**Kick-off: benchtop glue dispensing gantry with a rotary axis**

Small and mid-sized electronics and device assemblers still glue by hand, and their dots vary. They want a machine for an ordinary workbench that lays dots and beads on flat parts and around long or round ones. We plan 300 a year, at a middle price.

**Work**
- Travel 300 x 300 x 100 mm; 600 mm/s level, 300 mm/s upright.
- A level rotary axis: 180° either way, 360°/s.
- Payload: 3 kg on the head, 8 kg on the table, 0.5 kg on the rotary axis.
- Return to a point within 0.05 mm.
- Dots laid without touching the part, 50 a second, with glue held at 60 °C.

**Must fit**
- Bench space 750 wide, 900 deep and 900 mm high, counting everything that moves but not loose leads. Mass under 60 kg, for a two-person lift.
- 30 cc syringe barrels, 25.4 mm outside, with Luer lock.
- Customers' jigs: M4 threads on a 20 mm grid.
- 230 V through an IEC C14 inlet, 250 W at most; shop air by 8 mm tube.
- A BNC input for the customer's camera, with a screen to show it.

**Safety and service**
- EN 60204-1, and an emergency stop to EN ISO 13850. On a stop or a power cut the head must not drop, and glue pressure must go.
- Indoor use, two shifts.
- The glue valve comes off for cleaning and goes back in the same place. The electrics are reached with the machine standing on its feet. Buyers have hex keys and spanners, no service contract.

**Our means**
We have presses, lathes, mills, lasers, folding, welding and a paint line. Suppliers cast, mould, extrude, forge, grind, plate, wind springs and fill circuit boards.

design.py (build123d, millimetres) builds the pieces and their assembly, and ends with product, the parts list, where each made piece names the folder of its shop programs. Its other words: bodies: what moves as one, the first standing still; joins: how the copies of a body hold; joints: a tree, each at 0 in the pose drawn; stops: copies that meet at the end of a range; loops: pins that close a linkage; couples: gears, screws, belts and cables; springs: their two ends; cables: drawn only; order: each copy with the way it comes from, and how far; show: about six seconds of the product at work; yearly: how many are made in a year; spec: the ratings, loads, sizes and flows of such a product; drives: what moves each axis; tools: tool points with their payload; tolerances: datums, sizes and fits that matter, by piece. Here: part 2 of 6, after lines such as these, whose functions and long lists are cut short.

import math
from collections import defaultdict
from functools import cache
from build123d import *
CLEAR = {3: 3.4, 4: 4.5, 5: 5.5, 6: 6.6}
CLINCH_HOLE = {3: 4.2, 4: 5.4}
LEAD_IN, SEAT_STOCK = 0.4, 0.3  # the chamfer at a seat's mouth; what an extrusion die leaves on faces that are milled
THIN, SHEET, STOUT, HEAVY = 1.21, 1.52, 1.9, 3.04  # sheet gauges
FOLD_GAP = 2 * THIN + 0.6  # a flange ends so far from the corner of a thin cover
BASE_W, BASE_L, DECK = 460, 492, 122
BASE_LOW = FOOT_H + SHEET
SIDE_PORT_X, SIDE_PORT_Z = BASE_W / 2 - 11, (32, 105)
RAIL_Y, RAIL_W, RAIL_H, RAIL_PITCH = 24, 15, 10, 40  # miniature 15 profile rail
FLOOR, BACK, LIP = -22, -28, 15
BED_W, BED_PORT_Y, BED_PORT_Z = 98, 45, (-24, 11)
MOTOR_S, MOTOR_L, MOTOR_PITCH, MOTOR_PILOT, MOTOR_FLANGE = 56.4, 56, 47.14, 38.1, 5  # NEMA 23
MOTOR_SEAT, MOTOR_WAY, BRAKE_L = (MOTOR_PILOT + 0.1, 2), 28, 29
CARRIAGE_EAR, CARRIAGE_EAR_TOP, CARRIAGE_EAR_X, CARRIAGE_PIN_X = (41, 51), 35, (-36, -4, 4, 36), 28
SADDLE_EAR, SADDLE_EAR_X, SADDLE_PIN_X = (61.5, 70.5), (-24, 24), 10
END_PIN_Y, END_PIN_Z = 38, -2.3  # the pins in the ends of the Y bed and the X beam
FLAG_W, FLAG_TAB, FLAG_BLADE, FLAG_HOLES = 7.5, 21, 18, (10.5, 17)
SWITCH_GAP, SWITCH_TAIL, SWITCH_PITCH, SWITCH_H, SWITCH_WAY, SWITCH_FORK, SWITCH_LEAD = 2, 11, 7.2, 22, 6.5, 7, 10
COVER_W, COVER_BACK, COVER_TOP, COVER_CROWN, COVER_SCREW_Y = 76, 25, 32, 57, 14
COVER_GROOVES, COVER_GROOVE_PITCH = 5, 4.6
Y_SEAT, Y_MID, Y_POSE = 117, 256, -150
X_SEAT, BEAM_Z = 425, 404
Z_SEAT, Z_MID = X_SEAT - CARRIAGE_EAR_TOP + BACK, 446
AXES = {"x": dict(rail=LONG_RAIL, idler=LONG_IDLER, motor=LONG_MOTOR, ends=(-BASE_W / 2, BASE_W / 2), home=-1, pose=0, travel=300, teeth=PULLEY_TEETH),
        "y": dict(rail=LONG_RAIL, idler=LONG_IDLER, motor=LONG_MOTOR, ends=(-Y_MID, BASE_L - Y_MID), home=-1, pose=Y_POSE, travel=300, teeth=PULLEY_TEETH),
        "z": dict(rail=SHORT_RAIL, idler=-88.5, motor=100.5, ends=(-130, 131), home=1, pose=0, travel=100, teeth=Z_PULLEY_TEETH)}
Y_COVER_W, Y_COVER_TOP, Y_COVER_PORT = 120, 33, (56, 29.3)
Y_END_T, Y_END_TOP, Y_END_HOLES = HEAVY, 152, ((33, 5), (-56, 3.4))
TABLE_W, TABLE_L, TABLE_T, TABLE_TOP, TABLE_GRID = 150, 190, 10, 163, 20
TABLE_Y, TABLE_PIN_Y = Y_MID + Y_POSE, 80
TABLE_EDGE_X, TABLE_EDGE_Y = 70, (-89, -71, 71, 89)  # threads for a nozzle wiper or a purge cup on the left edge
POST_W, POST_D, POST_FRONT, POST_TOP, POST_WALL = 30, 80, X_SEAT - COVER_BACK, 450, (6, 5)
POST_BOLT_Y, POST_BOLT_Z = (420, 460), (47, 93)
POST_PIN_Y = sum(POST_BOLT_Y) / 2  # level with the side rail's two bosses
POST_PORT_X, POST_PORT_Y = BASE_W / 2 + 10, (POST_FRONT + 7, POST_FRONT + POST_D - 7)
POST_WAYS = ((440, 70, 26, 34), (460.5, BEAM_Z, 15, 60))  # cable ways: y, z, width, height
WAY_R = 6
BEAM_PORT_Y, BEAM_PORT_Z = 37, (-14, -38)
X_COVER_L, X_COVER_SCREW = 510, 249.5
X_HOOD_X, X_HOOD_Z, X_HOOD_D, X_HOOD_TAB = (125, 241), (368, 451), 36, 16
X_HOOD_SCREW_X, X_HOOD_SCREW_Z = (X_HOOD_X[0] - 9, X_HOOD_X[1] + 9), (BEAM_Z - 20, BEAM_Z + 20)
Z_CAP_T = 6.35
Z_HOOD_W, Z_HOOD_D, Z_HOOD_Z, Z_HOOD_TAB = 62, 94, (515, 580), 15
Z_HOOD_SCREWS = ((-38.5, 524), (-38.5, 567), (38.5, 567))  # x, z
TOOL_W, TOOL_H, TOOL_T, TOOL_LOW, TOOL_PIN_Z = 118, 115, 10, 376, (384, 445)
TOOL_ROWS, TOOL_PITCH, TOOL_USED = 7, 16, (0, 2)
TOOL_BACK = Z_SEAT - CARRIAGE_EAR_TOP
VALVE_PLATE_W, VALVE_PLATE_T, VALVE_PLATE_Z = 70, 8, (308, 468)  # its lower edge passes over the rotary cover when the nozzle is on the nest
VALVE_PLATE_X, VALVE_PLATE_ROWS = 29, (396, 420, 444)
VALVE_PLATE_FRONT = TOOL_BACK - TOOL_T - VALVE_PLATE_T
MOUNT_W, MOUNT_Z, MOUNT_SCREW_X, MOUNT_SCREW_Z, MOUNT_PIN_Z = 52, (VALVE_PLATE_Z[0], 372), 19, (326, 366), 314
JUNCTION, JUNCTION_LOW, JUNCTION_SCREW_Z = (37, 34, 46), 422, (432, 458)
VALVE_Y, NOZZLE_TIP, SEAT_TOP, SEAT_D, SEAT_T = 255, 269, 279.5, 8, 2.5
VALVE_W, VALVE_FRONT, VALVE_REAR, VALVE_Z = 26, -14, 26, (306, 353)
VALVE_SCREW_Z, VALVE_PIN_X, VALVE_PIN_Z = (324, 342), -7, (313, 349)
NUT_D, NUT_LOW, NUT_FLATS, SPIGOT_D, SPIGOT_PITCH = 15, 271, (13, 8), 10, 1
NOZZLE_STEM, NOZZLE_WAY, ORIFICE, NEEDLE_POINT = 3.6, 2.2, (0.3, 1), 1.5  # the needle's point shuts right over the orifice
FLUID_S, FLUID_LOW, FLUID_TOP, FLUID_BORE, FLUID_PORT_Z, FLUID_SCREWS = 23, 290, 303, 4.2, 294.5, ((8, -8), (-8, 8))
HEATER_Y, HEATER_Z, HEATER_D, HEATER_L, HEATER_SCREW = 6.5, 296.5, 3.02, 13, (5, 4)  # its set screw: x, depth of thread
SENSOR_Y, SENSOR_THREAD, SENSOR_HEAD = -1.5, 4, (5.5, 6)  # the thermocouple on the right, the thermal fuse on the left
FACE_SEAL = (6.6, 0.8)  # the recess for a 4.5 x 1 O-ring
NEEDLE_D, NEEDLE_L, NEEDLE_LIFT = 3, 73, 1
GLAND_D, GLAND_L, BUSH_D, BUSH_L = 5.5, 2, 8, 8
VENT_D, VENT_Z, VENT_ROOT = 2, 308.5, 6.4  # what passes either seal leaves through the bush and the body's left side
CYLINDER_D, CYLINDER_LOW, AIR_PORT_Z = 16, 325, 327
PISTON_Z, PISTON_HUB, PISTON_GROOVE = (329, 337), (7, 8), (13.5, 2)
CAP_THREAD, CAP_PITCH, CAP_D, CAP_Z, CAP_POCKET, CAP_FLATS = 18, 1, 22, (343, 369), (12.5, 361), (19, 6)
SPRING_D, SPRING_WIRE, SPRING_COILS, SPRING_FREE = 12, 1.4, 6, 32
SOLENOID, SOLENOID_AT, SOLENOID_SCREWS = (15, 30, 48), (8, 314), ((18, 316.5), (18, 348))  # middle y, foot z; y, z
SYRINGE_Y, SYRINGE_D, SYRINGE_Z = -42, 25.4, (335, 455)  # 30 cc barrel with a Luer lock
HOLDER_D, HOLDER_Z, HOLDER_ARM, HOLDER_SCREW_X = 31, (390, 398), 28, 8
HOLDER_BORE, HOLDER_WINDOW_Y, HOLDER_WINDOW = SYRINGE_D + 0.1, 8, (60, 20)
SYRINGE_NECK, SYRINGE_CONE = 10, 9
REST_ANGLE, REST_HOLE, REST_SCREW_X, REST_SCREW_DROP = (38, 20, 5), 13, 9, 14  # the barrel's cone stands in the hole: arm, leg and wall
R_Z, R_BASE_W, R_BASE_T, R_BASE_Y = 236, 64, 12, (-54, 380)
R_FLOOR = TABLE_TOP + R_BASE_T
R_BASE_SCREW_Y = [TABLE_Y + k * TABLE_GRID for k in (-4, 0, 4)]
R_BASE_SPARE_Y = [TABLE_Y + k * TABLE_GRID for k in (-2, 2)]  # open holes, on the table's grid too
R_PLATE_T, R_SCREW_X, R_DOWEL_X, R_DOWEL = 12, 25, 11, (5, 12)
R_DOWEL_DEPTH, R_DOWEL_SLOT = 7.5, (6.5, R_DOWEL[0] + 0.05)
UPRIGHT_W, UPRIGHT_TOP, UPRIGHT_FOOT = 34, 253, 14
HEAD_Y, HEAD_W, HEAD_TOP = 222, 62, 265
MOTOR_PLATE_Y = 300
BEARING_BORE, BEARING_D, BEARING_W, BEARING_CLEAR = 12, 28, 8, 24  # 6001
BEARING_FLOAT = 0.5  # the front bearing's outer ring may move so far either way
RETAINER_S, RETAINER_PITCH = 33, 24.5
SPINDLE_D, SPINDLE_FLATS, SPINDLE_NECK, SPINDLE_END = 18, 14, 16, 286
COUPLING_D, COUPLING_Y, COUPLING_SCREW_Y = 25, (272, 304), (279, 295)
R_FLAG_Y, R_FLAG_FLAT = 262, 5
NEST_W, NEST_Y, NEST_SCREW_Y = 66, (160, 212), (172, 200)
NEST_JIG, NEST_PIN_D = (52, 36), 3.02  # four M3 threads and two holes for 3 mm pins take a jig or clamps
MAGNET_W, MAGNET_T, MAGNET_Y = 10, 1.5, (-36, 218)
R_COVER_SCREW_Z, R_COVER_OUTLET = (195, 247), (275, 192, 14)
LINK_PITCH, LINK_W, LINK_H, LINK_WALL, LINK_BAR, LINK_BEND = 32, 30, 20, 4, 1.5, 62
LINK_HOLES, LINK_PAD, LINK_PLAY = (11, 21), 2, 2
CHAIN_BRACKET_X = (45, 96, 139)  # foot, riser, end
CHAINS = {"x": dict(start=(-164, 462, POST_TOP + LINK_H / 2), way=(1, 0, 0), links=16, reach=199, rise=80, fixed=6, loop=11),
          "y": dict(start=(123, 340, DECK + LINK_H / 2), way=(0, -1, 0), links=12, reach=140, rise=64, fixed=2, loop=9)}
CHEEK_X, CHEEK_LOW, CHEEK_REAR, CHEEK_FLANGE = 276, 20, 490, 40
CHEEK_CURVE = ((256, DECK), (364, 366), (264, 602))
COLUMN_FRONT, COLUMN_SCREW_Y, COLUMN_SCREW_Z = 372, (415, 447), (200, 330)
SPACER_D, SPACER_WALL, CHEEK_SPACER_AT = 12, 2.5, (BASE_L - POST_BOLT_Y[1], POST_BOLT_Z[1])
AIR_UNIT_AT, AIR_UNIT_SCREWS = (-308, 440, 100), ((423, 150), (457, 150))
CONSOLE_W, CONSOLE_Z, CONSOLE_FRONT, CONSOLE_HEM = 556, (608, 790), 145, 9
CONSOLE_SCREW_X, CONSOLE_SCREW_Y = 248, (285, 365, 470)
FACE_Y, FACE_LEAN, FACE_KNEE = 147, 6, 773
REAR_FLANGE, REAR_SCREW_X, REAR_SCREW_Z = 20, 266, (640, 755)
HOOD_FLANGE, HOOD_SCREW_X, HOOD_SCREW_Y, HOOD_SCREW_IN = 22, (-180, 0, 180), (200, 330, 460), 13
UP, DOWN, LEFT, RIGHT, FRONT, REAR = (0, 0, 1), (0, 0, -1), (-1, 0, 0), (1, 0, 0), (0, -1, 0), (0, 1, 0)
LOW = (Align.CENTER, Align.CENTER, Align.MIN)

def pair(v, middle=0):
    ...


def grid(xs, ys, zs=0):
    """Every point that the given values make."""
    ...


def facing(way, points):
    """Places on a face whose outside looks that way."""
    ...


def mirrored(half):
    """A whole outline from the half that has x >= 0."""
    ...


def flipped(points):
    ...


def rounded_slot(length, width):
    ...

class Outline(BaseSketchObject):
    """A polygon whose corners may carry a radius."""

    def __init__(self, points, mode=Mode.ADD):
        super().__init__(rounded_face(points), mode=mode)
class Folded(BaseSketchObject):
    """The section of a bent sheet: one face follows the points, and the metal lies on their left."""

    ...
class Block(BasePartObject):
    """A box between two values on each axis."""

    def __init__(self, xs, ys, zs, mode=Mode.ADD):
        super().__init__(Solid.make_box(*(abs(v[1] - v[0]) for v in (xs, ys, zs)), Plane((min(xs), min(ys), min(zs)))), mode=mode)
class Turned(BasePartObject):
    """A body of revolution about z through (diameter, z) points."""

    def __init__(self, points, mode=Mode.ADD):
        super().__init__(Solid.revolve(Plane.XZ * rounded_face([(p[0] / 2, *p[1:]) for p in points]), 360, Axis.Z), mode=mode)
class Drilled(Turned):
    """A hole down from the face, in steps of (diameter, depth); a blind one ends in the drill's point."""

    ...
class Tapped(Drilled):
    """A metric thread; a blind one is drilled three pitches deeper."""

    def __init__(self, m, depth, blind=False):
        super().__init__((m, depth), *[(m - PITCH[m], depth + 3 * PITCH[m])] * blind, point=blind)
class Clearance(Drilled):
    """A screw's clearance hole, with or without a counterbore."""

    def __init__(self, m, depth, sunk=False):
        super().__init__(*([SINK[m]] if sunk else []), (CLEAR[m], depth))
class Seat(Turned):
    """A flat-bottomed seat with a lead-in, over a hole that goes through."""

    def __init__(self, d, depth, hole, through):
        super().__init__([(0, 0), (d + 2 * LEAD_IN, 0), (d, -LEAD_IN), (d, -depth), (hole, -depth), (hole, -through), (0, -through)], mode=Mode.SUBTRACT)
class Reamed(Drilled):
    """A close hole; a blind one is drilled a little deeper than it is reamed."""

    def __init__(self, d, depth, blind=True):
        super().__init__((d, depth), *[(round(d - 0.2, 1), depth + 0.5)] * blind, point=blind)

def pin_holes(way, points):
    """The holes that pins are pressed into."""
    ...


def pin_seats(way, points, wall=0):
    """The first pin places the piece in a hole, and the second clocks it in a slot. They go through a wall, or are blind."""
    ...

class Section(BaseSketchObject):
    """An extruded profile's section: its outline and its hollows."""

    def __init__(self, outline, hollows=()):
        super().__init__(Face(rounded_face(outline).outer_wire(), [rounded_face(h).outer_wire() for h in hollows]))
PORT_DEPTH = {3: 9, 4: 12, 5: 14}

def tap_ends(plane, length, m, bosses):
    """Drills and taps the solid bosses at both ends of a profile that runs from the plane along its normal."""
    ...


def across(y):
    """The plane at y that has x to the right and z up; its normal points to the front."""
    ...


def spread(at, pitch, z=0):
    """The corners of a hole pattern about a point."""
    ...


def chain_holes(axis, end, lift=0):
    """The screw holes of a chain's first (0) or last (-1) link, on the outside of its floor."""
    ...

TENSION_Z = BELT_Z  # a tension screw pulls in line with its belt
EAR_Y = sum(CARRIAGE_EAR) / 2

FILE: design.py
def make_home_flag():
    """The tab lies on z = 0 toward -x; the blade stands up at x = 0."""
    with BuildPart() as flag:
        with BuildSketch(Plane.XZ):
            Folded([(-FLAG_TAB, 0), (0, 0), (0, FLAG_BLADE)], THIN)
        extrude(amount=FLAG_W / 2, both=True)
        with Locations(*grid([-x for x in FLAG_HOLES], 0, THIN)):
            Clearance(3, THIN)
    return flag.part


def cover_section(grooves=0):
    """A crowned strip on two ribs, which the screws pass."""
    edge, crown, under = COVER_W / 2, COVER_CROWN / 2, COVER_TOP - 3
    ribs = [(COVER_SCREW_Y - 4, under, 1), (COVER_SCREW_Y - 4, COVER_BACK, 0.5), (COVER_SCREW_Y + 4, COVER_BACK, 0.5), (COVER_SCREW_Y + 4, under, 1)]
    half = [*ribs, (crown - 0.5, under, 1), (edge - 3, COVER_BACK + 1.5, 0.5), (edge - 3, COVER_BACK, 0.4), (edge, COVER_BACK, 0.5), (edge, COVER_BACK + 3, 0.5), (crown, COVER_TOP, 1)]
    middles = [COVER_GROOVE_PITCH * (grooves // 2 - k) for k in range(grooves)]
    return half + [p for y in middles for p in ((y + 0.9, COVER_TOP), (y, COVER_TOP - 0.9), (y - 0.9, COVER_TOP))] + flipped(half), []


def axis_cover(ends, screws, grooves=0):
    with BuildPart() as cover:
        with BuildSketch(Plane.YZ.offset(ends[0])):
            Section(*cover_section(grooves))
        extrude(amount=ends[1] - ends[0])
        with Locations(*grid(screws, pair(COVER_SCREW_Y), COVER_TOP)):
            Clearance(4, COVER_TOP - COVER_BACK)
    return cover.part


def make_x_cover():
    return axis_cover(pair(X_COVER_L / 2), pair(X_COVER_SCREW), COVER_GROOVES)


Z_CAP_X = (AXES["z"]["ends"][0] - Z_CAP_T / 2, AXES["z"]["ends"][1] + Z_CAP_T / 2)


def make_z_cover():
    with BuildPart() as cover:
        with BuildSketch(Plane.YZ.offset(Z_CAP_X[0] - Z_CAP_T / 2 - 0.5)):
            Section(*cover_section())
        extrude(amount=Z_CAP_X[1] - Z_CAP_X[0] + Z_CAP_T + 1)
        with Locations(*grid(Z_CAP_X, pair(COVER_SCREW_Y), COVER_TOP)):
            Clearance(3, COVER_TOP - COVER_BACK)
    return cover.part


Z_CAP_WAY = (RAIL_Y, 5)  # the home switch's cable leaves here


def make_z_cap():
    """Closes either end of the Z body, and carries the cover."""
    with BuildPart() as cap:
        with BuildSketch(Plane.YZ):
            Outline(mirrored([(BED_W / 2, BACK, 1), (BED_W / 2, LIP + 0.5, 1), (COVER_W / 2, LIP + 0.5, 3), (COVER_W / 2, COVER_BACK, 1)]))
        extrude(amount=Z_CAP_T / 2, both=True)
        with Locations(*facing(RIGHT, grid(Z_CAP_T / 2, pair(BED_PORT_Y), BED_PORT_Z) + grid(Z_CAP_T / 2, 0, TENSION_Z))):
            Clearance(4, Z_CAP_T)
        with Locations(*facing(RIGHT, [(Z_CAP_T / 2, *Z_CAP_WAY)])):
            Drilled((SWITCH_WAY, Z_CAP_T))
        with Locations(*grid(0, pair(COVER_SCREW_Y), COVER_BACK)):
            Tapped(3, 7, blind=True)
    return cap.part


def y_cover_section():
    edge, (y, z) = Y_COVER_W / 2, Y_COVER_PORT
    half = [(y - 3.5, Y_COVER_TOP - 3, 1), (y - 3.5, z - 3.7, 2), (edge, z - 3.7, 1), (edge, Y_COVER_TOP, 1), (y - 6, Y_COVER_TOP), (y - 6.6, Y_COVER_TOP - 0.6), (y - 7.2, Y_COVER_TOP)]
    return mirrored(half), []


def make_y_cover():
    start = Plane.YZ.offset(AXES["y"]["ends"][0])
    with BuildPart() as cover:
        with BuildSketch(start):
            Section(*y_cover_section())
        extrude(amount=BASE_L)
        tap_ends(start, BASE_L, 3, grid(pair(Y_COVER_PORT[0]), Y_COVER_PORT[1]))
    return cover.part


Y_END_SCREWS = {4: [(x, Y_SEAT + BED_PORT_Z[1]) for x in pair(BED_PORT_Y)], 3: [(x, Y_SEAT + Y_COVER_PORT[1]) for x in pair(Y_COVER_PORT[0])]}


def make_y_end_plate():
    with BuildPart() as plate:
        with BuildSketch(across(0)):
            Outline(mirrored([(Y_COVER_W / 2, DECK + 0.2, 1), (Y_COVER_W / 2, Y_END_TOP, 1.5)]))
            for m, holes in Y_END_SCREWS.items():
                with Locations(*holes):
                    Circle(CLEAR[m] / 2, mode=Mode.SUBTRACT)
            for x, d in Y_END_HOLES:
                with Locations((x, Y_SEAT + BED_PORT_Z[1])):
                    Circle(d / 2, mode=Mode.SUBTRACT)
        extrude(amount=Y_END_T)
    return plate.part


TABLE_SCREWS = grid(pair(sum(SADDLE_EAR) / 2), SADDLE_EAR_X, 0)
TABLE_PINS, FIXTURE_PINS = grid(pair(sum(SADDLE_EAR) / 2), SADDLE_PIN_X, -TABLE_T), grid(0, pair(TABLE_PIN_Y))


def make_table():
    """Its top is z = 0."""
    with BuildPart() as table:
        with BuildSketch():
            RectangleRounded(TABLE_W, TABLE_L, 4)
        extrude(amount=-TABLE_T)
        chamfer(table.faces().sort_by(Axis.Z)[-1].edges(), 0.4)
        with Locations(*TABLE_SCREWS):
            Clearance(4, TABLE_T, sunk=True)
        with Locations(*[(TABLE_GRID * i, TABLE_GRID * k) for i in range(-3, 4) for k in range(-4, 5) if i or abs(k) < 4]):  # the fixture's pins take the middle column's ends
            Tapped(4, TABLE_T)
        with Locations(*grid(-TABLE_EDGE_X, TABLE_EDGE_Y)):
            Tapped(3, TABLE_T)
        pin_seats(DOWN, TABLE_PINS)
        pin_seats(UP, FIXTURE_PINS)
    return table.part


# ================================================================ bridge
def post_section():
    """The right post, as seen from above."""
    x0, x1, y0, y1 = BASE_W / 2, BASE_W / 2 + POST_W, POST_FRONT, POST_FRONT + POST_D
    (side, end), boss = POST_WALL, POST_PORT_X + 4
    groove = lambda y: [(x0, y + 1), (x0 + 1, y), (x0, y - 1)]
    outline = [(x0, y0, 1.5), (x1, y0, 1.5), (x1, y1, 1.5), (x0, y1, 1.5), *groove(y1 - 8), *groove(y0 + 8)]
    cell = [(boss, y0 + end, 1), (x1 - side, y0 + end, 1), (x1 - side, y1 - end, 1), (boss, y1 - end, 1), (boss, POST_PORT_Y[1] - 4, 3), (x0 + side, POST_PORT_Y[1] - 4, 1), (x0 + side, POST_PORT_Y[0] + 4, 1), (boss, POST_PORT_Y[0] + 4, 3)]
    return outline, [cell]


BEAM_BOLTS = [(X_SEAT - h, BEAM_Z + w) for h in BEAM_PORT_Z for w in pair(BEAM_PORT_Y)]
BASE_BOLTS = [(y, z) for y in POST_BOLT_Y for z in POST_BOLT_Z]
POST_PINS = (grid(BASE_W / 2, POST_PIN_Y, SIDE_PORT_Z), grid(BASE_W / 2, X_SEAT - END_PIN_Z, pair(END_PIN_Y, BEAM_Z)))  # the side rail's and the beam's
X_TENSION_AT, X_TENSION_WAY = (X_SEAT - TENSION_Z, BEAM_Z), 8
X_SWITCH_WAY = (-BASE_W / 2, X_SEAT - SWITCH_LEAD, BEAM_Z - RAIL_Y)


def post(screws):
    """The bolts' heads pass the outer wall and bear on the inner one."""
    outer = BASE_W / 2 + POST_W
    with BuildPart() as column:
        with BuildSketch(Plane.XY.offset(BASE_LOW)):
            Section(*post_section())
        extrude(amount=POST_TOP - BASE_LOW)
        with Locations(*grid(POST_PORT_X, POST_PORT_Y, POST_TOP)):
            Tapped(4, PORT_DEPTH[4], blind=True)
        for pins in POST_PINS:
            pin_seats(LEFT, pins, POST_WALL[0])
        for m, access, holes in screws:
            with Locations(*facing(RIGHT, [(outer, y, z) for y, z in holes])):
                Drilled((access, POST_W - POST_WALL[0]), (CLEAR[m], POST_W))
        with Locations(*facing(RIGHT, grid(outer, COLUMN_SCREW_Y, COLUMN_SCREW_Z))):
            Tapped(5, POST_WALL[0])
        with Locations(*facing(FRONT, grid(X_COVER_SCREW, POST_FRONT, pair(COVER_SCREW_Y, BEAM_Z)))):
            Tapped(4, POST_WALL[1])
    return column.part


POST_SCREWS = [(6, 11, BASE_BOLTS), (5, 9.5, BEAM_BOLTS)]


def make_right_post():
    with BuildPart() as column:
        add(post(POST_SCREWS))
        with Locations(*facing(REAR, grid(X_HOOD_SCREW_X[1], POST_FRONT + POST_D, X_HOOD_SCREW_Z))):
            Tapped(3, POST_WALL[1])
    return column.part


def make_left_post():
    """It also holds the X belt's tension screw, and the cables climb inside it."""
    with BuildPart() as column:
        add(post(POST_SCREWS + [(4, X_TENSION_WAY, [X_TENSION_AT])]))
        with Locations(*facing(LEFT, [(BASE_W / 2, *X_SWITCH_WAY[1:])])):
            Drilled((SWITCH_WAY, POST_WALL[0]))
        with BuildSketch(Plane.YZ.offset(BASE_W / 2)):
            for y, z, w, h in POST_WAYS:
                with Locations((y, z)):
                    RectangleRounded(w, h, WAY_R)
        extrude(amount=POST_WALL[0], mode=Mode.SUBTRACT)
        mirror(about=Plane.YZ, mode=Mode.REPLACE)
    return column.part


def make_post_cap():
    with BuildPart() as cap:
        with BuildSketch():
            with Locations((BASE_W / 2 + POST_W / 2, POST_FRONT + POST_D / 2)):
                RectangleRounded(POST_W, POST_D, 1.5)
            with Locations(*grid(POST_PORT_X, POST_PORT_Y)):
                Circle(CLEAR[4] / 2, mode=Mode.SUBTRACT)
        extrude(amount=STOUT)
    return cap.part


X_HOOD_SCREWS = [(x, z) for x in X_HOOD_SCREW_X for z in X_HOOD_SCREW_Z]


def make_x_motor_cover():
    """A box behind the beam's right end, vented above and below."""
    (x0, x1), (z0, z1), back = X_HOOD_X, X_HOOD_Z, POST_FRONT + POST_D
    with BuildPart() as cover:
        with BuildSketch(Plane.XY.offset(z0 + FOLD_GAP)):
            Folded([(x0 - X_HOOD_TAB, back), (x0 + THIN, back), (x0 + THIN, back + X_HOOD_D - THIN), (x1 - THIN, back + X_HOOD_D - THIN), (x1 - THIN, back), (x1 + X_HOOD_TAB, back)], THIN)
        extrude(amount=z1 - z0 - 2 * FOLD_GAP)
        with BuildSketch(Plane.YZ.offset(x0 + FOLD_GAP)):
            Folded([(back + 0.5, z0), (back + X_HOOD_D, z0), (back + X_HOOD_D, z1), (back + 0.5, z1)], THIN)
        extrude(amount=x1 - x0 - 2 * FOLD_GAP)
        with BuildSketch(Plane.XY.offset(z0)):
            with Locations(((x0 + x1) / 2, back + X_HOOD_D / 2 - 2)):
                with GridLocations(8, 1, 13, 1):
                    SlotOverall(20, 3.5, rotation=90)
        extrude(amount=z1 - z0, mode=Mode.SUBTRACT)
        with Locations(*facing(REAR, [(x, back + THIN, z) for x, z in X_HOOD_SCREWS])):
            Clearance(3, THIN)
    return cover.part


X_CHAIN_TOP = CHAINS["x"]["start"][2] + CHAINS["x"]["rise"] + LINK_H / 2 + LINK_PAD


def make_z_motor_cover():
    """Covers the motor and the brake from above; the shelf on its right carries the X chain's moving end."""
    (low, top), side, front = Z_HOOD_Z, Z_HOOD_W / 2, Z_SEAT - BACK
    with BuildPart() as cover:
        with BuildSketch(across(front + Z_HOOD_D - FOLD_GAP)):
            Folded([(side + LINK_PITCH + 4, X_CHAIN_TOP + THIN), (side, X_CHAIN_TOP + THIN), (side, top), (-side, top), (-side, low)], THIN)
        extrude(amount=Z_HOOD_D - 2 * FOLD_GAP - 3)
        for s, bottom in ((-1, low), (1, X_CHAIN_TOP + 7)):
            with BuildSketch(Plane.XY.offset(bottom)):
                line = [(s * side, front + 12), (s * side, front + THIN), (s * (side + Z_HOOD_TAB), front + THIN)]
                Folded(line[::-s], THIN)
            extrude(amount=top - 5 - bottom)
        with Locations(*facing(REAR, [(x, front + THIN, z) for x, z in Z_HOOD_SCREWS])):
            Clearance(3, THIN)
        with Locations(*chain_holes("x", -1, -THIN)):
            Drilled((CLINCH_HOLE[3], THIN))
    return cover.part


Y_CHAIN_TOP = CHAINS["y"]["start"][2] + CHAINS["y"]["rise"] + LINK_H / 2 + LINK_PAD
BRACKET_Y = (CHAINS["y"]["start"][1] - CHAINS["y"]["reach"] - LINK_PITCH - 9, CHAINS["y"]["start"][1] - CHAINS["y"]["reach"] - 2)
BRACKET_SCREWS = grid(3 * TABLE_GRID, (TABLE_Y + 3 * TABLE_GRID, TABLE_Y + 4 * TABLE_GRID), TABLE_TOP + HEAVY)


def make_chain_bracket():
    """Cranked from the table's edge over the Y chain's moving end."""
    foot, riser, end = CHAIN_BRACKET_X
    with BuildPart() as bracket:
        with BuildSketch(across(BRACKET_Y[1])):
            Folded([(foot, TABLE_TOP), (riser + HEAVY, TABLE_TOP), (riser + HEAVY, Y_CHAIN_TOP), (end, Y_CHAIN_TOP)], HEAVY)
        extrude(amount=BRACKET_Y[1] - BRACKET_Y[0])
        fillet(bracket.edges().filter_by(Axis.Z).group_by(Axis.X)[0], 3)
        with Locations(*BRACKET_SCREWS):
            Clearance(4, HEAVY)
        with Locations(*chain_holes("y", -1, -HEAVY)):
            Drilled((CLINCH_HOLE[3], HEAVY))
    return bracket.part


# ================================================================ head
TOOL_ROW_Z = [Z_MID + CARRIAGE_EAR_X[-1] - TOOL_PITCH * k for k in range(TOOL_ROWS)]
TOOL_SEATS = [grid(pair(EAR_Y), TOOL_BACK, Z_MID + CARRIAGE_PIN_X - TOOL_PITCH * k) for k in range(TOOL_ROWS - TOOL_USED[1])]  # for the carriage's pins, at each height
TOOL_PINS = grid(0, TOOL_BACK - TOOL_T, TOOL_PIN_Z)


def make_tool_plate():
    """Seven rows of holes let it be set higher or lower on the carriage."""
    front = TOOL_BACK - TOOL_T
    with BuildPart() as plate:
        with BuildSketch(across(TOOL_BACK)):
            with Locations((0, TOOL_LOW + TOOL_H / 2)):
                RectangleRounded(TOOL_W, TOOL_H, 2)
        extrude(amount=TOOL_T)
        chamfer(plate.faces().sort_by(Axis.Y)[0].edges(), 0.4)
        with Locations(*facing(FRONT, grid(pair(EAR_Y), front, TOOL_ROW_Z))):
            Clearance(4, TOOL_T, sunk=True)
        with Locations(*facing(FRONT, grid(pair(VALVE_PLATE_X), front, VALVE_PLATE_ROWS))):
            Tapped(4, TOOL_T)
        for pins in TOOL_SEATS:
            pin_seats(REAR, pins)
        pin_holes(FRONT, TOOL_PINS)
    return plate.part


VALVE_PLATE_BACK = VALVE_PLATE_FRONT + VALVE_PLATE_T
HOLDER_MID = sum(HOLDER_Z) / 2
PLATE_SCREWS = grid(pair(HOLDER_SCREW_X), VALVE_PLATE_BACK, HOLDER_MID) + grid(0, VALVE_PLATE_BACK, JUNCTION_SCREW_Z)
MOUNT_SCREWS = [(-MOUNT_SCREW_X, MOUNT_SCREW_Z[0]), *((x, MOUNT_SCREW_Z[1]) for x in pair(MOUNT_SCREW_X))]  # the solenoid stands before a fourth
MOUNT_PINS = grid(pair(MOUNT_SCREW_X), VALVE_PLATE_FRONT, MOUNT_PIN_Z)


def make_valve_plate():
    with BuildPart() as plate:
        with BuildSketch(across(VALVE_PLATE_BACK)):
            with Locations((0, sum(VALVE_PLATE_Z) / 2)):
                RectangleRounded(VALVE_PLATE_W, VALVE_PLATE_Z[1] - VALVE_PLATE_Z[0], 2)
        extrude(amount=VALVE_PLATE_T)
        with Locations(*facing(FRONT, grid(pair(VALVE_PLATE_X), VALVE_PLATE_FRONT, VALVE_PLATE_ROWS))):
            Clearance(4, VALVE_PLATE_T, sunk=True)
        with Locations(*facing(FRONT, [(x, VALVE_PLATE_FRONT, z) for x, z in MOUNT_SCREWS])):
            Tapped(4, VALVE_PLATE_T)
        pin_seats(REAR, TOOL_PINS, VALVE_PLATE_T)
        pin_holes(FRONT, MOUNT_PINS)
        with Locations(*facing(REAR, PLATE_SCREWS)):
            Clearance(3, VALVE_PLATE_T, sunk=True)
    return plate.part


MOUNT_FRONT, MOUNT_WEB, MOUNT_POCKET = VALVE_Y + VALVE_REAR, 8, (24, 48, 7)
VALVE_PINS = grid(VALVE_PIN_X, MOUNT_FRONT, VALVE_PIN_Z)


def make_valve_mount():
    """Stands the valve off the plate. The two come off together by three screws from the front, and go back on the same two pins."""
    with BuildPart() as mount:
        with BuildSketch(across(VALVE_PLATE_FRONT)):
            with Locations((0, sum(MOUNT_Z) / 2)):
                RectangleRounded(MOUNT_W, MOUNT_Z[1] - MOUNT_Z[0], 2)
        extrude(amount=VALVE_PLATE_FRONT - MOUNT_FRONT)
        with BuildSketch(across(VALVE_PLATE_FRONT)):
            with Locations((0, sum(MOUNT_Z) / 2)):
                RectangleRounded(*MOUNT_POCKET)
        extrude(amount=VALVE_PLATE_FRONT - MOUNT_FRONT - MOUNT_WEB, mode=Mode.SUBTRACT)
        with Locations(*facing(FRONT, [(x, MOUNT_FRONT, z) for x, z in MOUNT_SCREWS])):
            Clearance(4, VALVE_PLATE_FRONT - MOUNT_FRONT, sunk=True)
        pin_seats(REAR, MOUNT_PINS)
        pin_seats(FRONT, VALVE_PINS)
        with Locations(*facing(REAR, grid(0, MOUNT_FRONT + MOUNT_WEB, VALVE_SCREW_Z))):
            Clearance(4, MOUNT_WEB)
    return mount.part


CYLINDER_TOP, BUSH_TOP = CAP_Z[0] - 4, FLUID_TOP + BUSH_L
REST_TOP = SYRINGE_Z[0] + round(SYRINGE_CONE * (REST_HOLE - SYRINGE_NECK) / (SYRINGE_D - SYRINGE_NECK), 2)
REST_SCREWS = grid(pair(REST_SCREW_X), VALVE_FRONT, REST_TOP - REST_SCREW_DROP)


def make_valve_body():
    """The air cylinder above; the needle bush and the air seal go in from below."""
    low, top = VALVE_Z
    with BuildPart() as body:
        with BuildSketch(Plane.XY.offset(low)):
            with Locations((0, (VALVE_FRONT + VALVE_REAR) / 2)):
                RectangleRounded(VALVE_W, VALVE_REAR - VALVE_FRONT, 2)
        extrude(amount=top - low)
        with Locations((0, 0, top)):
            Drilled((CAP_THREAD, top - CAP_Z[0] + 1), (CAP_THREAD - CAP_PITCH, top - CYLINDER_TOP))
        Turned([(0, CYLINDER_TOP), (CYLINDER_D + 2 * LEAD_IN, CYLINDER_TOP), (CYLINDER_D, CYLINDER_TOP - LEAD_IN), (CYLINDER_D, CYLINDER_LOW), (0, CYLINDER_LOW)], mode=Mode.SUBTRACT)
        with Locations(*facing(DOWN, [(0, 0, low)])):
            Drilled((BUSH_D, BUSH_TOP - low), (GLAND_D, BUSH_TOP - low + 2 * GLAND_L), (NEEDLE_D + 0.3, CYLINDER_LOW - low))
        with Locations(*facing(DOWN, [(x, y, low) for x, y in FLUID_SCREWS])):
            Tapped(3, 10, blind=True)
        with Locations(*facing(RIGHT, [(VALVE_W / 2, 0, AIR_PORT_Z)])):
            Drilled(FACE_SEAL, (2.5, VALVE_W / 2))
        with Locations(*facing(LEFT, grid(-VALVE_W / 2, 0, (VENT_Z, PISTON_Z[1] + 3.5)))):  # vents between the seals and above the piston
            Drilled((VENT_D, VALVE_W / 2))
        with Locations(*facing(RIGHT, [(VALVE_W / 2, y, z) for y, z in SOLENOID_SCREWS])):
            Tapped(3, 6, blind=True)
        with Locations(*facing(REAR, grid(0, VALVE_REAR, VALVE_SCREW_Z))):
            Tapped(4, 9.5, blind=True)
        pin_holes(REAR, grid(VALVE_PIN_X, VALVE_REAR, VALVE_PIN_Z))
        with Locations(*facing(FRONT, REST_SCREWS)):
            Tapped(3, 6, blind=True)
    return body.part


def make_heat_shield():
    """Keeps the heat in the fluid body: about 4 W hold it at 60 C."""
    with BuildPart() as shield:
        with BuildSketch(Plane.XY.offset(FLUID_TOP)):
            RectangleRounded(FLUID_S, FLUID_S, 2)
            Circle((BUSH_D + 0.1) / 2, mode=Mode.SUBTRACT)
            with Locations(*FLUID_SCREWS):
                Circle(CLEAR[3] / 2, mode=Mode.SUBTRACT)
        extrude(amount=VALVE_Z[0] - FLUID_TOP)
    return shield.part


def make_syringe_rest():
    """An angle on the valve's front. It is drawn with its corner on the x axis, the arm along y and the leg along z."""
    arm, leg, wall = REST_ANGLE
    with BuildPart() as rest:
        with BuildSketch(Plane.YZ):
            Outline([(0, 0), (arm, 0), (arm, wall), (wall, wall), (wall, leg), (0, leg)])
        extrude(amount=VALVE_W / 2, both=True)
        with Locations(*facing(DOWN, [(0, VALVE_FRONT - SYRINGE_Y, 0)])):
            Drilled((REST_HOLE, wall))
        with Locations(*facing(FRONT, grid(pair(REST_SCREW_X), 0, REST_SCREW_DROP))):
            Clearance(3, wall)
    return rest.part


RELIEF = 2  # width of a thread's relief
CAP_NECK = CAP_THREAD - 1.6 * CAP_PITCH
CAP_SPIGOT = [(CAP_THREAD - 1.6, CAP_Z[0]), (CAP_THREAD, CAP_Z[0] + 0.8), (CAP_THREAD, VALVE_Z[1] - RELIEF)]
CAP_HEAD = [(CAP_D, VALVE_Z[1]), (CAP_D, CAP_Z[1] - 1), (CAP_D - 2, CAP_Z[1])]


def make_valve_cap():
    """Drawn up on its shoulder with a 19 mm spanner, so that the piston's blows don't loosen it."""
    (low, top), (pocket, roof) = CAP_Z, CAP_POCKET
    with BuildPart() as cap:
        Turned([(0, low), *CAP_SPIGOT, (CAP_NECK, VALVE_Z[1] - RELIEF), (CAP_NECK, VALVE_Z[1]), *CAP_HEAD, (0, top)])
        with Locations(*facing(DOWN, [(0, 0, low)])):
            Drilled((pocket, roof - low), (5, top - low))
        for s in (-1, 1):
            Block(pair(CAP_D), (s * CAP_FLATS[0] / 2, s * CAP_D), (top - CAP_FLATS[1], top), mode=Mode.SUBTRACT)
    return cap.part


PISTON_D, PISTON_TOP, PISTON_BORE = CYLINDER_D - 0.08, PISTON_Z[1] + PISTON_HUB[1], NEEDLE_D - 0.03
PISTON_GROOVE_Z = pair(PISTON_GROOVE[1] / 2, sum(PISTON_Z) / 2)
PISTON_CROWN = [(PISTON_D, PISTON_Z[1]), (PISTON_HUB[0], PISTON_Z[1]), (PISTON_HUB[0], PISTON_TOP - 0.5), (PISTON_HUB[0] - 1, PISTON_TOP)]
NEEDLE_TIP = NOZZLE_TIP + ORIFICE[1] + 0.05
NEEDLE_TOP, PISTON_PILOT = NEEDLE_TIP + NEEDLE_L, NEEDLE_D - 0.2
PISTON_FOOT = [(PISTON_D - 0.8, PISTON_Z[0]), (PISTON_D, PISTON_Z[0] + 0.4)]


def make_piston():
    """The needle is pressed in to the bore's floor, which takes the blows; the spring stands round the hub, and the stroke knob stops it."""
    (low, high), root = PISTON_GROOVE_Z, PISTON_GROOVE[0]
    with BuildPart() as piston:
        Turned([(0, PISTON_Z[0]), *PISTON_FOOT, (PISTON_D, low), (root, low), (root, high), (PISTON_D, high), *PISTON_CROWN, (0, PISTON_TOP)])
        with Locations(*facing(DOWN, [(0, 0, PISTON_Z[0])])):
            Drilled((PISTON_BORE, NEEDLE_TOP - 0.5 - PISTON_Z[0]), (PISTON_PILOT, NEEDLE_TOP - PISTON_Z[0]))
    return piston.part


def make_valve_spring():
    with BuildPart() as spring:
        Cylinder(SPRING_D / 2, CAP_POCKET[1] - PISTON_Z[1], align=LOW)
        Cylinder(SPRING_D / 2 - SPRING_WIRE, CAP_POCKET[1] - PISTON_Z[1], align=LOW, mode=Mode.SUBTRACT)
    return spring.part


def bush_end(shoulder, way):
    """From one end of the needle bush to its middle: a nose that closes a seal gland."""
    nose, tip = GLAND_D - 0.06, shoulder + way * GLAND_L
    return [(nose - 0.6, tip), (nose, tip - way * 0.3), (nose, shoulder), (BUSH_D - 0.06, shoulder)]


BUSH_ENDS, BUSH_BORE = (bush_end(FLUID_TOP, -1), bush_end(BUSH_TOP - 0.1, 1)), NEEDLE_D + 0.1
VENT_GROOVE = pair(1.25, VENT_Z)


def make_needle_bush():
    """Guides the needle, centres the fluid body, and closes both seal glands. A cross hole and a groove lead to the vent, however it is turned."""
    (low, top), (start, end), outside = (end[0][1] for end in BUSH_ENDS), VENT_GROOVE, BUSH_ENDS[0][-1][0]
    with BuildPart() as bush:
        Turned([(0, low), *BUSH_ENDS[0], (outside, start), (VENT_ROOT, start), (VENT_ROOT, end), (outside, end), *BUSH_ENDS[1][::-1], (0, top)])
        with Locations((0, 0, top)):
            Drilled((BUSH_BORE, top - low))
        with Locations(*facing(LEFT, [(-BUSH_D / 2, 0, VENT_Z)])):
            Drilled((VENT_D, BUSH_D))
    return bush.part


SPIGOT_NECK = SPIGOT_D - 1.6 * SPIGOT_PITCH
SPIGOT = [(SPIGOT_D - 1.6, SEAT_TOP), (SPIGOT_D, SEAT_TOP + 0.8), (SPIGOT_D, FLUID_LOW - RELIEF)]

def make_fluid_body():
    """The heater lies in paste in a reamed hole; the thermocouple and the thermal fuse are screwed into the block itself."""
    top = FLUID_TOP
    with BuildPart() as body:
        with BuildSketch(Plane.XY.offset(FLUID_LOW)):
            RectangleRounded(FLUID_S, FLUID_S, 2)
        extrude(amount=top - FLUID_LOW)
        Turned([(0, SEAT_TOP), *SPIGOT, (SPIGOT_NECK, FLUID_LOW - RELIEF), (SPIGOT_NECK, FLUID_LOW), (0, FLUID_LOW)])
        with Locations((0, 0, top)):
            Drilled((GLAND_D, 2 * GLAND_L), (FLUID_BORE, top - SEAT_TOP))
        with Locations(*[(x, y, top) for x, y in FLUID_SCREWS]):
            Clearance(3, top - FLUID_LOW)
        with Locations(*facing(FRONT, [(0, -FLUID_S / 2, FLUID_PORT_Z)])):  # glue inlet, M5
            Drilled((5, 5), (4.2, 7), (2.5, FLUID_S / 2))
        with Locations(*facing(RIGHT, [(FLUID_S / 2, HEATER_Y, HEATER_Z)])):
            Reamed(HEATER_D, HEATER_L)
        with Locations(*facing(REAR, [(HEATER_SCREW[0], FLUID_S / 2, HEATER_Z)])):
            Tapped(3, HEATER_SCREW[1], blind=True)
        for way in (LEFT, RIGHT):
            with Locations(*facing(way, [(way[0] * FLUID_S / 2, SENSOR_Y, HEATER_Z)])):
                Tapped(3, SENSOR_THREAD + 1, blind=True)
        with Locations(*facing(DOWN, [(0, 0, SEAT_TOP)])):
            Drilled(FACE_SEAL)
    return body.part


NUT_TOP, NUT_FLOOR, NUT_THREAD_END, NUT_HOLE = FLUID_LOW - 0.5, SEAT_TOP - SEAT_T, SEAT_TOP - 0.5, NOZZLE_STEM + 0.1
NUT_NOSE = [(5, NUT_LOW), (NUT_D - 2, NUT_LOW + 3), (NUT_D, NUT_LOW + 8)]
NUT_RIM = [(NUT_D, NUT_TOP - 0.5), (NUT_D - 1, NUT_TOP)]


def make_nozzle_nut():
    """Draws the nozzle against the fluid body and its O-ring, with a 13 mm spanner."""
    with BuildPart() as nut:
        Turned([(0, NUT_LOW), *NUT_NOSE, *NUT_RIM, (0, NUT_TOP)])
        with Locations((0, 0, NUT_TOP)):
            Drilled((SPIGOT_D, NUT_TOP - NUT_THREAD_END), (SPIGOT_D - SPIGOT_PITCH, NUT_TOP - NUT_FLOOR), (NUT_HOLE, NUT_TOP - NUT_LOW))
        for s in (-1, 1):
            Block(pair(NUT_D), (s * NUT_FLATS[0] / 2, s * NUT_D), (NUT_TOP - NUT_FLATS[1], NUT_TOP), mode=Mode.SUBTRACT)
    return nut.part


def make_syringe_holder():
    """A ring for a 25.4 mm barrel, with a set screw; the stroke knob is reached through the window."""
    reach = VALVE_PLATE_FRONT - VALVE_Y
    with BuildPart() as holder:
        with BuildSketch(Plane.XY.offset(HOLDER_Z[0])):
            r = HOLDER_D / 2
            Outline([(-r, SYRINGE_Y - r, r - 0.5), (r, SYRINGE_Y - r, 7), (r + 3.5, SYRINGE_Y - 4, 2), (r + 3.5, SYRINGE_Y + 5, 2), (HOLDER_ARM / 2, SYRINGE_Y + 16, 10),
                     (HOLDER_ARM / 2, reach, 1), (-HOLDER_ARM / 2, reach, 1), (-HOLDER_ARM / 2, SYRINGE_Y + 16, 10), (-r, SYRINGE_Y + 6, 10)])
            with Locations((0, SYRINGE_Y)):
                Circle(HOLDER_BORE / 2, mode=Mode.SUBTRACT)
            with Locations((0, HOLDER_WINDOW_Y)):
                SlotOverall(*HOLDER_WINDOW, rotation=90, mode=Mode.SUBTRACT)
        extrude(amount=HOLDER_Z[1] - HOLDER_Z[0])
        with Locations(*facing(REAR, grid(pair(HOLDER_SCREW_X), reach, HOLDER_MID))):
            Tapped(3, 8.5, blind=True)
        with Locations(*facing(RIGHT, [(r + 3.5, SYRINGE_Y, HOLDER_MID)])):
            Tapped(4, r + 3.5)
    return holder.part


# ================================================================ rotary fixture
R_PLATES_Y = UPRIGHT_MID, HEAD_MID, MOTOR_PLATE_MID = [y + R_PLATE_T / 2 for y in (R_BASE_Y[0], HEAD_Y, MOTOR_PLATE_Y)]
R_SWITCH_FOOT = R_Z - (FLAG_BLADE - 2) - SWITCH_H
R_BASE_PINS = grid(0, pair(TABLE_PIN_Y, TABLE_Y), TABLE_TOP)
R_SWITCH_SCREWS = grid(SWITCH_TAIL - 3, pair(SWITCH_PITCH / 2, R_FLAG_Y - THIN / 2), R_FLOOR)


def make_rotary_base():
    with BuildPart() as base:
        with BuildSketch(Plane.XY.offset(TABLE_TOP)):
            with Locations((0, sum(R_BASE_Y) / 2)):
                RectangleRounded(R_BASE_W, R_BASE_Y[1] - R_BASE_Y[0], 3)
        extrude(amount=R_BASE_T)
        with Locations(*grid(pair(TABLE_GRID), R_BASE_SCREW_Y + R_BASE_SPARE_Y, R_FLOOR)):
            Clearance(4, R_BASE_T, sunk=True)
        with Locations(*R_SWITCH_SCREWS):
            Tapped(3, R_BASE_T)
        with Locations(*grid(pair(R_DOWEL_X), R_PLATES_Y, R_FLOOR)):
            Drilled((R_DOWEL[0], R_DOWEL[1] / 2), (R_DOWEL[0] - 0.2, R_DOWEL[1] / 2 + 1), point=True)  # blind, so that no dowel can drop out
        with Locations(*facing(DOWN, grid(pair(R_SCREW_X), R_PLATES_Y, TABLE_TOP))):
            Clearance(4, R_BASE_T, sunk=True)
        pin_holes(DOWN, R_BASE_PINS)
    return base.part


def bearing_seat(way, y, play=0):
    """A 6001's seat, and the retainer's four threads round it."""
    with Locations(*facing(way, [(0, y, R_Z)])):
        Seat(BEARING_D, BEARING_W + 2 * play, BEARING_CLEAR, R_PLATE_T)
    with Locations(*facing(way, grid(pair(RETAINER_PITCH / 2), y, pair(RETAINER_PITCH / 2, R_Z)))):
        Tapped(3, 7, blind=True)


def foot_holes(y):
    """A dowel in a hole places a plate on the rotary base, one in a slot clocks it, and two screws from below hold it."""
    with Locations(*facing(DOWN, grid(pair(R_SCREW_X), y, R_FLOOR))):
        Tapped(4, 10, blind=True)
    with Locations(*facing(DOWN, [(-R_DOWEL_X, y, R_FLOOR)])):
        Drilled((R_DOWEL[0], R_DOWEL_DEPTH), (R_DOWEL[0] - 0.2, R_DOWEL_DEPTH + 1), point=True)
    extrude(Pos(R_DOWEL_X, y, R_FLOOR) * rounded_slot(*R_DOWEL_SLOT), amount=R_DOWEL_DEPTH, mode=Mode.SUBTRACT)


def make_front_upright():
    with BuildPart() as upright:
        with BuildSketch(across(R_BASE_Y[0] + R_PLATE_T)):
            Outline(mirrored([(R_BASE_W / 2 - 0.5, R_FLOOR), (R_BASE_W / 2 - 0.5, R_FLOOR + UPRIGHT_FOOT, 1), (UPRIGHT_W / 2, R_FLOOR + UPRIGHT_FOOT, 2.5), (UPRIGHT_W / 2, UPRIGHT_TOP, 2)]))
        extrude(amount=R_PLATE_T)
        bearing_seat(FRONT, R_BASE_Y[0], BEARING_FLOAT)
        foot_holes(UPRIGHT_MID)
    return upright.part


def housing_plate(y):
    """A wall of the rotary housing, screwed and dowelled from below, with threads for the cover in its sides."""
    with BuildPart() as plate:
        with BuildSketch(across(y + R_PLATE_T)):
            Outline(mirrored([(HEAD_W / 2, R_FLOOR), (HEAD_W / 2, HEAD_TOP, 2.5)]))
        extrude(amount=R_PLATE_T)
        foot_holes(y + R_PLATE_T / 2)
        for way in (LEFT, RIGHT):
            with Locations(*facing(way, grid(way[0] * HEAD_W / 2, y + R_PLATE_T / 2, R_COVER_SCREW_Z))):
                Tapped(3, 6, blind=True)
    return plate.part


def make_head_plate():
    with BuildPart() as plate:
        add(housing_plate(HEAD_Y))
        bearing_seat(REAR, HEAD_Y + R_PLATE_T)
    return plate.part


R_MOTOR_WAY = (0, R_FLOOR + 18, 12)  # x, z, diameter


def make_motor_plate():
    back = MOTOR_PLATE_Y + R_PLATE_T
    with BuildPart() as plate:
        add(housing_plate(MOTOR_PLATE_Y))
        with Locations(*facing(REAR, [(0, back, R_Z)])):
            Seat(*MOTOR_SEAT, MOTOR_WAY, R_PLATE_T)
        with Locations(*facing(REAR, grid(pair(MOTOR_PITCH / 2), back, pair(MOTOR_PITCH / 2, R_Z)))):
            Tapped(4, R_PLATE_T)
        with Locations(*facing(REAR, [(R_MOTOR_WAY[0], back, R_MOTOR_WAY[1])])):
            Drilled((R_MOTOR_WAY[2], R_PLATE_T))
    return plate.part


def make_retainer():
    with BuildPart() as retainer:
        with BuildSketch():
            RectangleRounded(RETAINER_S, RETAINER_S, 2)
            Circle(BEARING_CLEAR / 2, mode=Mode.SUBTRACT)
            with GridLocations(RETAINER_PITCH, RETAINER_PITCH, 2, 2):
                Circle(CLEAR[3] / 2, mode=Mode.SUBTRACT)
        extrude(amount=STOUT)
    return retainer.part


REAR_BEARING_Y = HEAD_Y + R_PLATE_T - BEARING_W
SPINDLE_SHOULDERS = (R_BASE_Y[0] + BEARING_W + BEARING_FLOAT, REAR_BEARING_Y)
SPINDLE_BAR = (SPINDLE_SHOULDERS[0] + 4, SPINDLE_SHOULDERS[1] - 3)
CIRCLIP_Y, CIRCLIP_ROOT, CIRCLIP_GROOVE = REAR_BEARING_Y + BEARING_W, 11.5, 1.1  # DIN 471
MAGNET_BED = (MAGNET_W + 0.2, MAGNET_Y[1] - MAGNET_Y[0] + 6.6, 3.3)  # width, length, corners
R_FLAT_Y, CENTRE_DEPTH = (R_FLAG_Y - FLAG_TAB - 1, R_FLAG_Y + 1), 2.5
SPINDLE_FRONT = [(BEARING_BORE - 1, R_BASE_Y[0]), (BEARING_BORE, R_BASE_Y[0] + 0.5), (BEARING_BORE, SPINDLE_SHOULDERS[0]), (SPINDLE_NECK, SPINDLE_SHOULDERS[0]), (SPINDLE_NECK, SPINDLE_BAR[0] - 1), (SPINDLE_D, SPINDLE_BAR[0])]
SPINDLE_REAR = [(BEARING_BORE - 1, SPINDLE_END), (BEARING_BORE, SPINDLE_END - 0.5), (BEARING_BORE, SPINDLE_SHOULDERS[1]), (SPINDLE_NECK, SPINDLE_SHOULDERS[1]), (SPINDLE_NECK, SPINDLE_BAR[1] + 1), (SPINDLE_D, SPINDLE_BAR[1])]


def make_spindle():
    """Its axis is z, which is the product's y; +y is the side that carries the nest. On the other side a magnetic strip holds long work."""
    (front, rear), j = SPINDLE_SHOULDERS, BEARING_BORE
    with BuildPart() as spindle:
        centre = 2 * CENTRE_DEPTH * math.tan(math.radians(30))
        Turned([(0, R_BASE_Y[0]), *SPINDLE_FRONT, *SPINDLE_REAR[::-1], (centre, SPINDLE_END), (0, SPINDLE_END - CENTRE_DEPTH)])
        Turned([(CIRCLIP_ROOT, CIRCLIP_Y), (SPINDLE_D, CIRCLIP_Y), (SPINDLE_D, CIRCLIP_Y + CIRCLIP_GROOVE), (CIRCLIP_ROOT, CIRCLIP_Y + CIRCLIP_GROOVE)], mode=Mode.SUBTRACT)
        for s in (-1, 1):
            Block(pair(SPINDLE_D), (s * SPINDLE_FLATS / 2, s * SPINDLE_D), (front - 1, rear + 1), mode=Mode.SUBTRACT)
        Block(pair(j), (R_FLAG_FLAT, j), R_FLAT_Y, mode=Mode.SUBTRACT)
        Block(pair(j), (-R_FLAG_FLAT, -j), (COUPLING_Y[0], SPINDLE_END), mode=Mode.SUBTRACT)  # for the coupling's set screw
        with BuildSketch(across(-SPINDLE_FLATS / 2)):
            with Locations((0, sum(MAGNET_Y) / 2)):
                RectangleRounded(*MAGNET_BED)
        extrude(amount=-MAGNET_T, mode=Mode.SUBTRACT)
        with Locations(*facing(REAR, grid(0, SPINDLE_FLATS / 2, NEST_SCREW_Y))):
            Tapped(4, 7, blind=True)
        with Locations(*facing(REAR, grid(0, R_FLAG_FLAT, [R_FLAG_Y - v for v in FLAG_HOLES]))):
            Tapped(3, 5.5, blind=True)
    return spindle.part


def make_nest_plate():
    with BuildPart() as nest:
        with BuildSketch():
            with Locations((0, sum(NEST_Y) / 2)):
                RectangleRounded(NEST_W, NEST_Y[1] - NEST_Y[0], 3)
            with Locations(*grid(0, NEST_SCREW_Y)):
                Circle(CLEAR[4] / 2, mode=Mode.SUBTRACT)
        extrude(amount=-STOUT)
        with Locations(*spread((0, sum(NEST_Y) / 2), NEST_JIG)):
            Tapped(3, STOUT)
        with Locations(*grid(pair(NEST_JIG[0] / 2), sum(NEST_Y) / 2)):
            Reamed(NEST_PIN_D, STOUT, blind=False)
    return nest.part


RISER_AT, RISER_BAR = (5, R_FLAG_Y - THIN / 2), (20, 15)


def make_switch_riser():
    with BuildPart() as riser:
        with BuildSketch(Plane.XY.offset(R_FLOOR)):
            with Locations(RISER_AT):
                Rectangle(*RISER_BAR)
        extrude(amount=R_SWITCH_FOOT - R_FLOOR)
        with Locations(*[(x, y, R_SWITCH_FOOT) for x, y, _ in R_SWITCH_SCREWS]):
            Clearance(3, R_SWITCH_FOOT - R_FLOOR)
    return riser.part


R_COVER_SIDE, R_COVER_LOW, R_COVER_TOP, R_COVER_LIP = HEAD_W / 2 + THIN, R_FLOOR + 0.3, HEAD_TOP + 0.1 + THIN, 10
R_COVER_SCREWS = grid((HEAD_MID, MOTOR_PLATE_MID), R_COVER_SCREW_Z)


def make_rotary_cover():
    """Top, left side and back in one sheet."""
    side, low, top = R_COVER_SIDE, R_COVER_LOW, R_COVER_TOP
    with BuildPart() as cover:
        with BuildSketch(across(R_BASE_Y[1] - FOLD_GAP)):
            Folded([(side, top - R_COVER_LIP), (side, top), (-side, top), (-side, low)], THIN)
        extrude(amount=R_BASE_Y[1] - FOLD_GAP - HEAD_Y)
        with BuildSketch(Plane.YZ):
            Folded([(R_BASE_Y[1], low), (R_BASE_Y[1], top), (R_BASE_Y[1] - 10, top)], THIN)
        extrude(amount=side - FOLD_GAP, both=True)
        with Locations(*facing(LEFT, [(-side, y, z) for y, z, _ in R_COVER_SCREWS])):
            Clearance(3, THIN)
    return cover.part


def make_rotary_side_plate():
    """Comes off to reach the coupling and the home switch."""
    (front, back), (low, top) = (HEAD_Y, R_BASE_Y[1] - FOLD_GAP), (R_COVER_LOW, R_COVER_TOP - R_COVER_LIP - 0.3)
    with BuildPart() as plate:
        with BuildSketch(Plane.YZ.offset(HEAD_W / 2)):
            Outline([(front, low, 1), (back, low, 1), (back, top, 1), (front, top, 1)])
            with Locations(*R_COVER_SCREWS):
                Circle(CLEAR[3] / 2, mode=Mode.SUBTRACT)
            with Locations(R_COVER_OUTLET[:2]):
                Circle(R_COVER_OUTLET[2] / 2, mode=Mode.SUBTRACT)
        extrude(amount=THIN)
    return plate.part


# ================================================================ cheeks and console
def make_right_cheek():
    """The side plate, with a flange on top that carries the console."""
    (foot, waist, neck), top = CHEEK_CURVE, CONSOLE_Z[0]
    with BuildPart() as cheek:
        with BuildSketch(Plane.YZ.offset(CHEEK_X)):
            with BuildLine():
                Polyline(foot, (0, DECK), (0, CHEEK_LOW), (CHEEK_REAR, CHEEK_LOW), (CHEEK_REAR, neck[1]), neck)
                ThreePointArc(neck, waist, foot)
            make_face()
            with Locations(*grid(COLUMN_SCREW_Y, COLUMN_SCREW_Z)):  # for the screws in the column
                Circle(5.5, mode=Mode.SUBTRACT)
            with Locations(CHEEK_SPACER_AT):
                Circle(CLEAR[6] / 2, mode=Mode.SUBTRACT)
        extrude(amount=STOUT)
        with BuildSketch(across(CHEEK_REAR)):
            Folded([(CHEEK_X + STOUT, neck[1]), (CHEEK_X + STOUT, top), (CHEEK_X + STOUT - CHEEK_FLANGE, top)], STOUT)
        extrude(amount=CHEEK_REAR - neck[0])
        with Locations(*grid(CONSOLE_SCREW_X, CONSOLE_SCREW_Y, top)):
            Drilled((5.5, STOUT))
    return cheek.part


def make_left_cheek():
    with BuildPart() as cheek:
        add(make_right_cheek())
        with Locations(*facing(RIGHT, [(CHEEK_X + STOUT, y, z) for y, z in AIR_UNIT_SCREWS])):
            Drilled((CLINCH_HOLE[4], STOUT))
        with Locations(*facing(RIGHT, [(CHEEK_X + STOUT, *X_TENSION_AT)])):  # a key reaches the X belt's tension screw
            Drilled((X_TENSION_WAY, STOUT))
        mirror(about=Plane.YZ, mode=Mode.REPLACE)
    return cheek.part


def make_cheek_column():
    """A channel that is welded to the cheek and screwed to the post."""
    web = BASE_W / 2 + POST_W
    with BuildPart() as column:
        with BuildSketch(Plane.XY.offset(CHEEK_LOW)):
            Folded([(CHEEK_X, CHEEK_REAR), (web, CHEEK_REAR), (web, COLUMN_FRONT), (CHEEK_X, COLUMN_FRONT)], SHEET)
        extrude(amount=CONSOLE_Z[0] - 2 * STOUT - 0.2 - CHEEK_LOW)
        with Locations(*facing(LEFT, grid(web, COLUMN_SCREW_Y, COLUMN_SCREW_Z))):
            Drilled((6, SHEET))
        with Locations(*facing(LEFT, grid(web, (X_TENSION_AT[0], COLUMN_FRONT + CHEEK_REAR - X_TENSION_AT[0]), X_TENSION_AT[1]))):  # either way round
            Drilled((X_TENSION_WAY, SHEET))
    return column.part


CHEEK_FOOT_W = CHEEK_X - BASE_W / 2 - 0.5


def make_cheek_foot():
    """The top and the front of the cheek's foot."""
    with BuildPart() as foot:
        with BuildSketch(Plane.YZ):
            Folded([(COLUMN_FRONT, DECK), (0, DECK), (0, CHEEK_LOW)], SHEET)
        extrude(amount=CHEEK_FOOT_W)
    return foot.part


def make_cheek_spacer():
    with BuildPart() as spacer:
        Cylinder(SPACER_D / 2, CHEEK_X - BASE_W / 2, align=LOW)
        Cylinder(SPACER_D / 2 - SPACER_WALL, CHEEK_X - BASE_W / 2, align=LOW, mode=Mode.SUBTRACT)
    return spacer.part


def hem(edge, outside, inward):
    """The section of an open hem at a front edge, as (y, v): the sheet's outside is at v, and it folds toward inward."""
    line = [(edge + 2 * CONSOLE_HEM, outside), (edge, outside), (edge, outside + inward * 3 * SHEET), (edge + CONSOLE_HEM, outside + inward * 3 * SHEET)]
    return line[::-inward]


FACE_TOP_Y = FACE_Y + (FACE_KNEE - CONSOLE_Z[0]) * math.tan(math.radians(FACE_LEAN))


def hood_screws(inward=0):
    """On the hood's outside, or so far in from it, by the way that each faces."""
    sides = {way: grid(way[0] * (CONSOLE_W / 2 - inward), HOOD_SCREW_Y, CONSOLE_Z[0] + HOOD_SCREW_IN) for way in (LEFT, RIGHT)}
    return {**sides, UP: grid(HOOD_SCREW_X, FACE_TOP_Y + HOOD_SCREW_IN, CONSOLE_Z[1] - inward)}


def make_console_hood():
    """Top and sides, hemmed along the lip, with two flanges for the rear cover. It is screwed on last, and lifts off for service."""
    side, (low, top), start, gap = CONSOLE_W / 2, CONSOLE_Z, CONSOLE_FRONT + 3, 3 * SHEET + 0.6
    with BuildPart() as hood:
        with BuildSketch(across(CHEEK_REAR - 2 * SHEET - 0.6)):
            Folded([(side, low), (side, top), (-side, top), (-side, low)], SHEET)
        extrude(amount=CHEEK_REAR - 2 * SHEET - 0.6 - start)
        with BuildSketch(Plane.YZ):
            Folded(hem(CONSOLE_FRONT, top, -1), SHEET, SHEET / 2)
        extrude(amount=side - gap, both=True)
        for s in (-1, 1):
            with BuildSketch(Plane.XY.offset(low)):
                Folded([(x, y) for y, x in hem(CONSOLE_FRONT, s * side, -s)[::-1]], SHEET, SHEET / 2)
            extrude(amount=top - gap - low)
            with BuildSketch(Plane.XY.offset(low + 4)):
                Folded([(s * side, CHEEK_REAR - 10), (s * side, CHEEK_REAR), (s * (side - REAR_FLANGE), CHEEK_REAR)][::s], SHEET)
            extrude(amount=top - low - 4 - REAR_FLANGE)
        with Locations(*facing(REAR, grid(pair(REAR_SCREW_X), CHEEK_REAR, REAR_SCREW_Z))):
            Drilled((CLINCH_HOLE[4], SHEET))
        for way, holes in hood_screws().items():
            with Locations(*facing(way, holes)):
                Clearance(4, SHEET)
    return hood.part
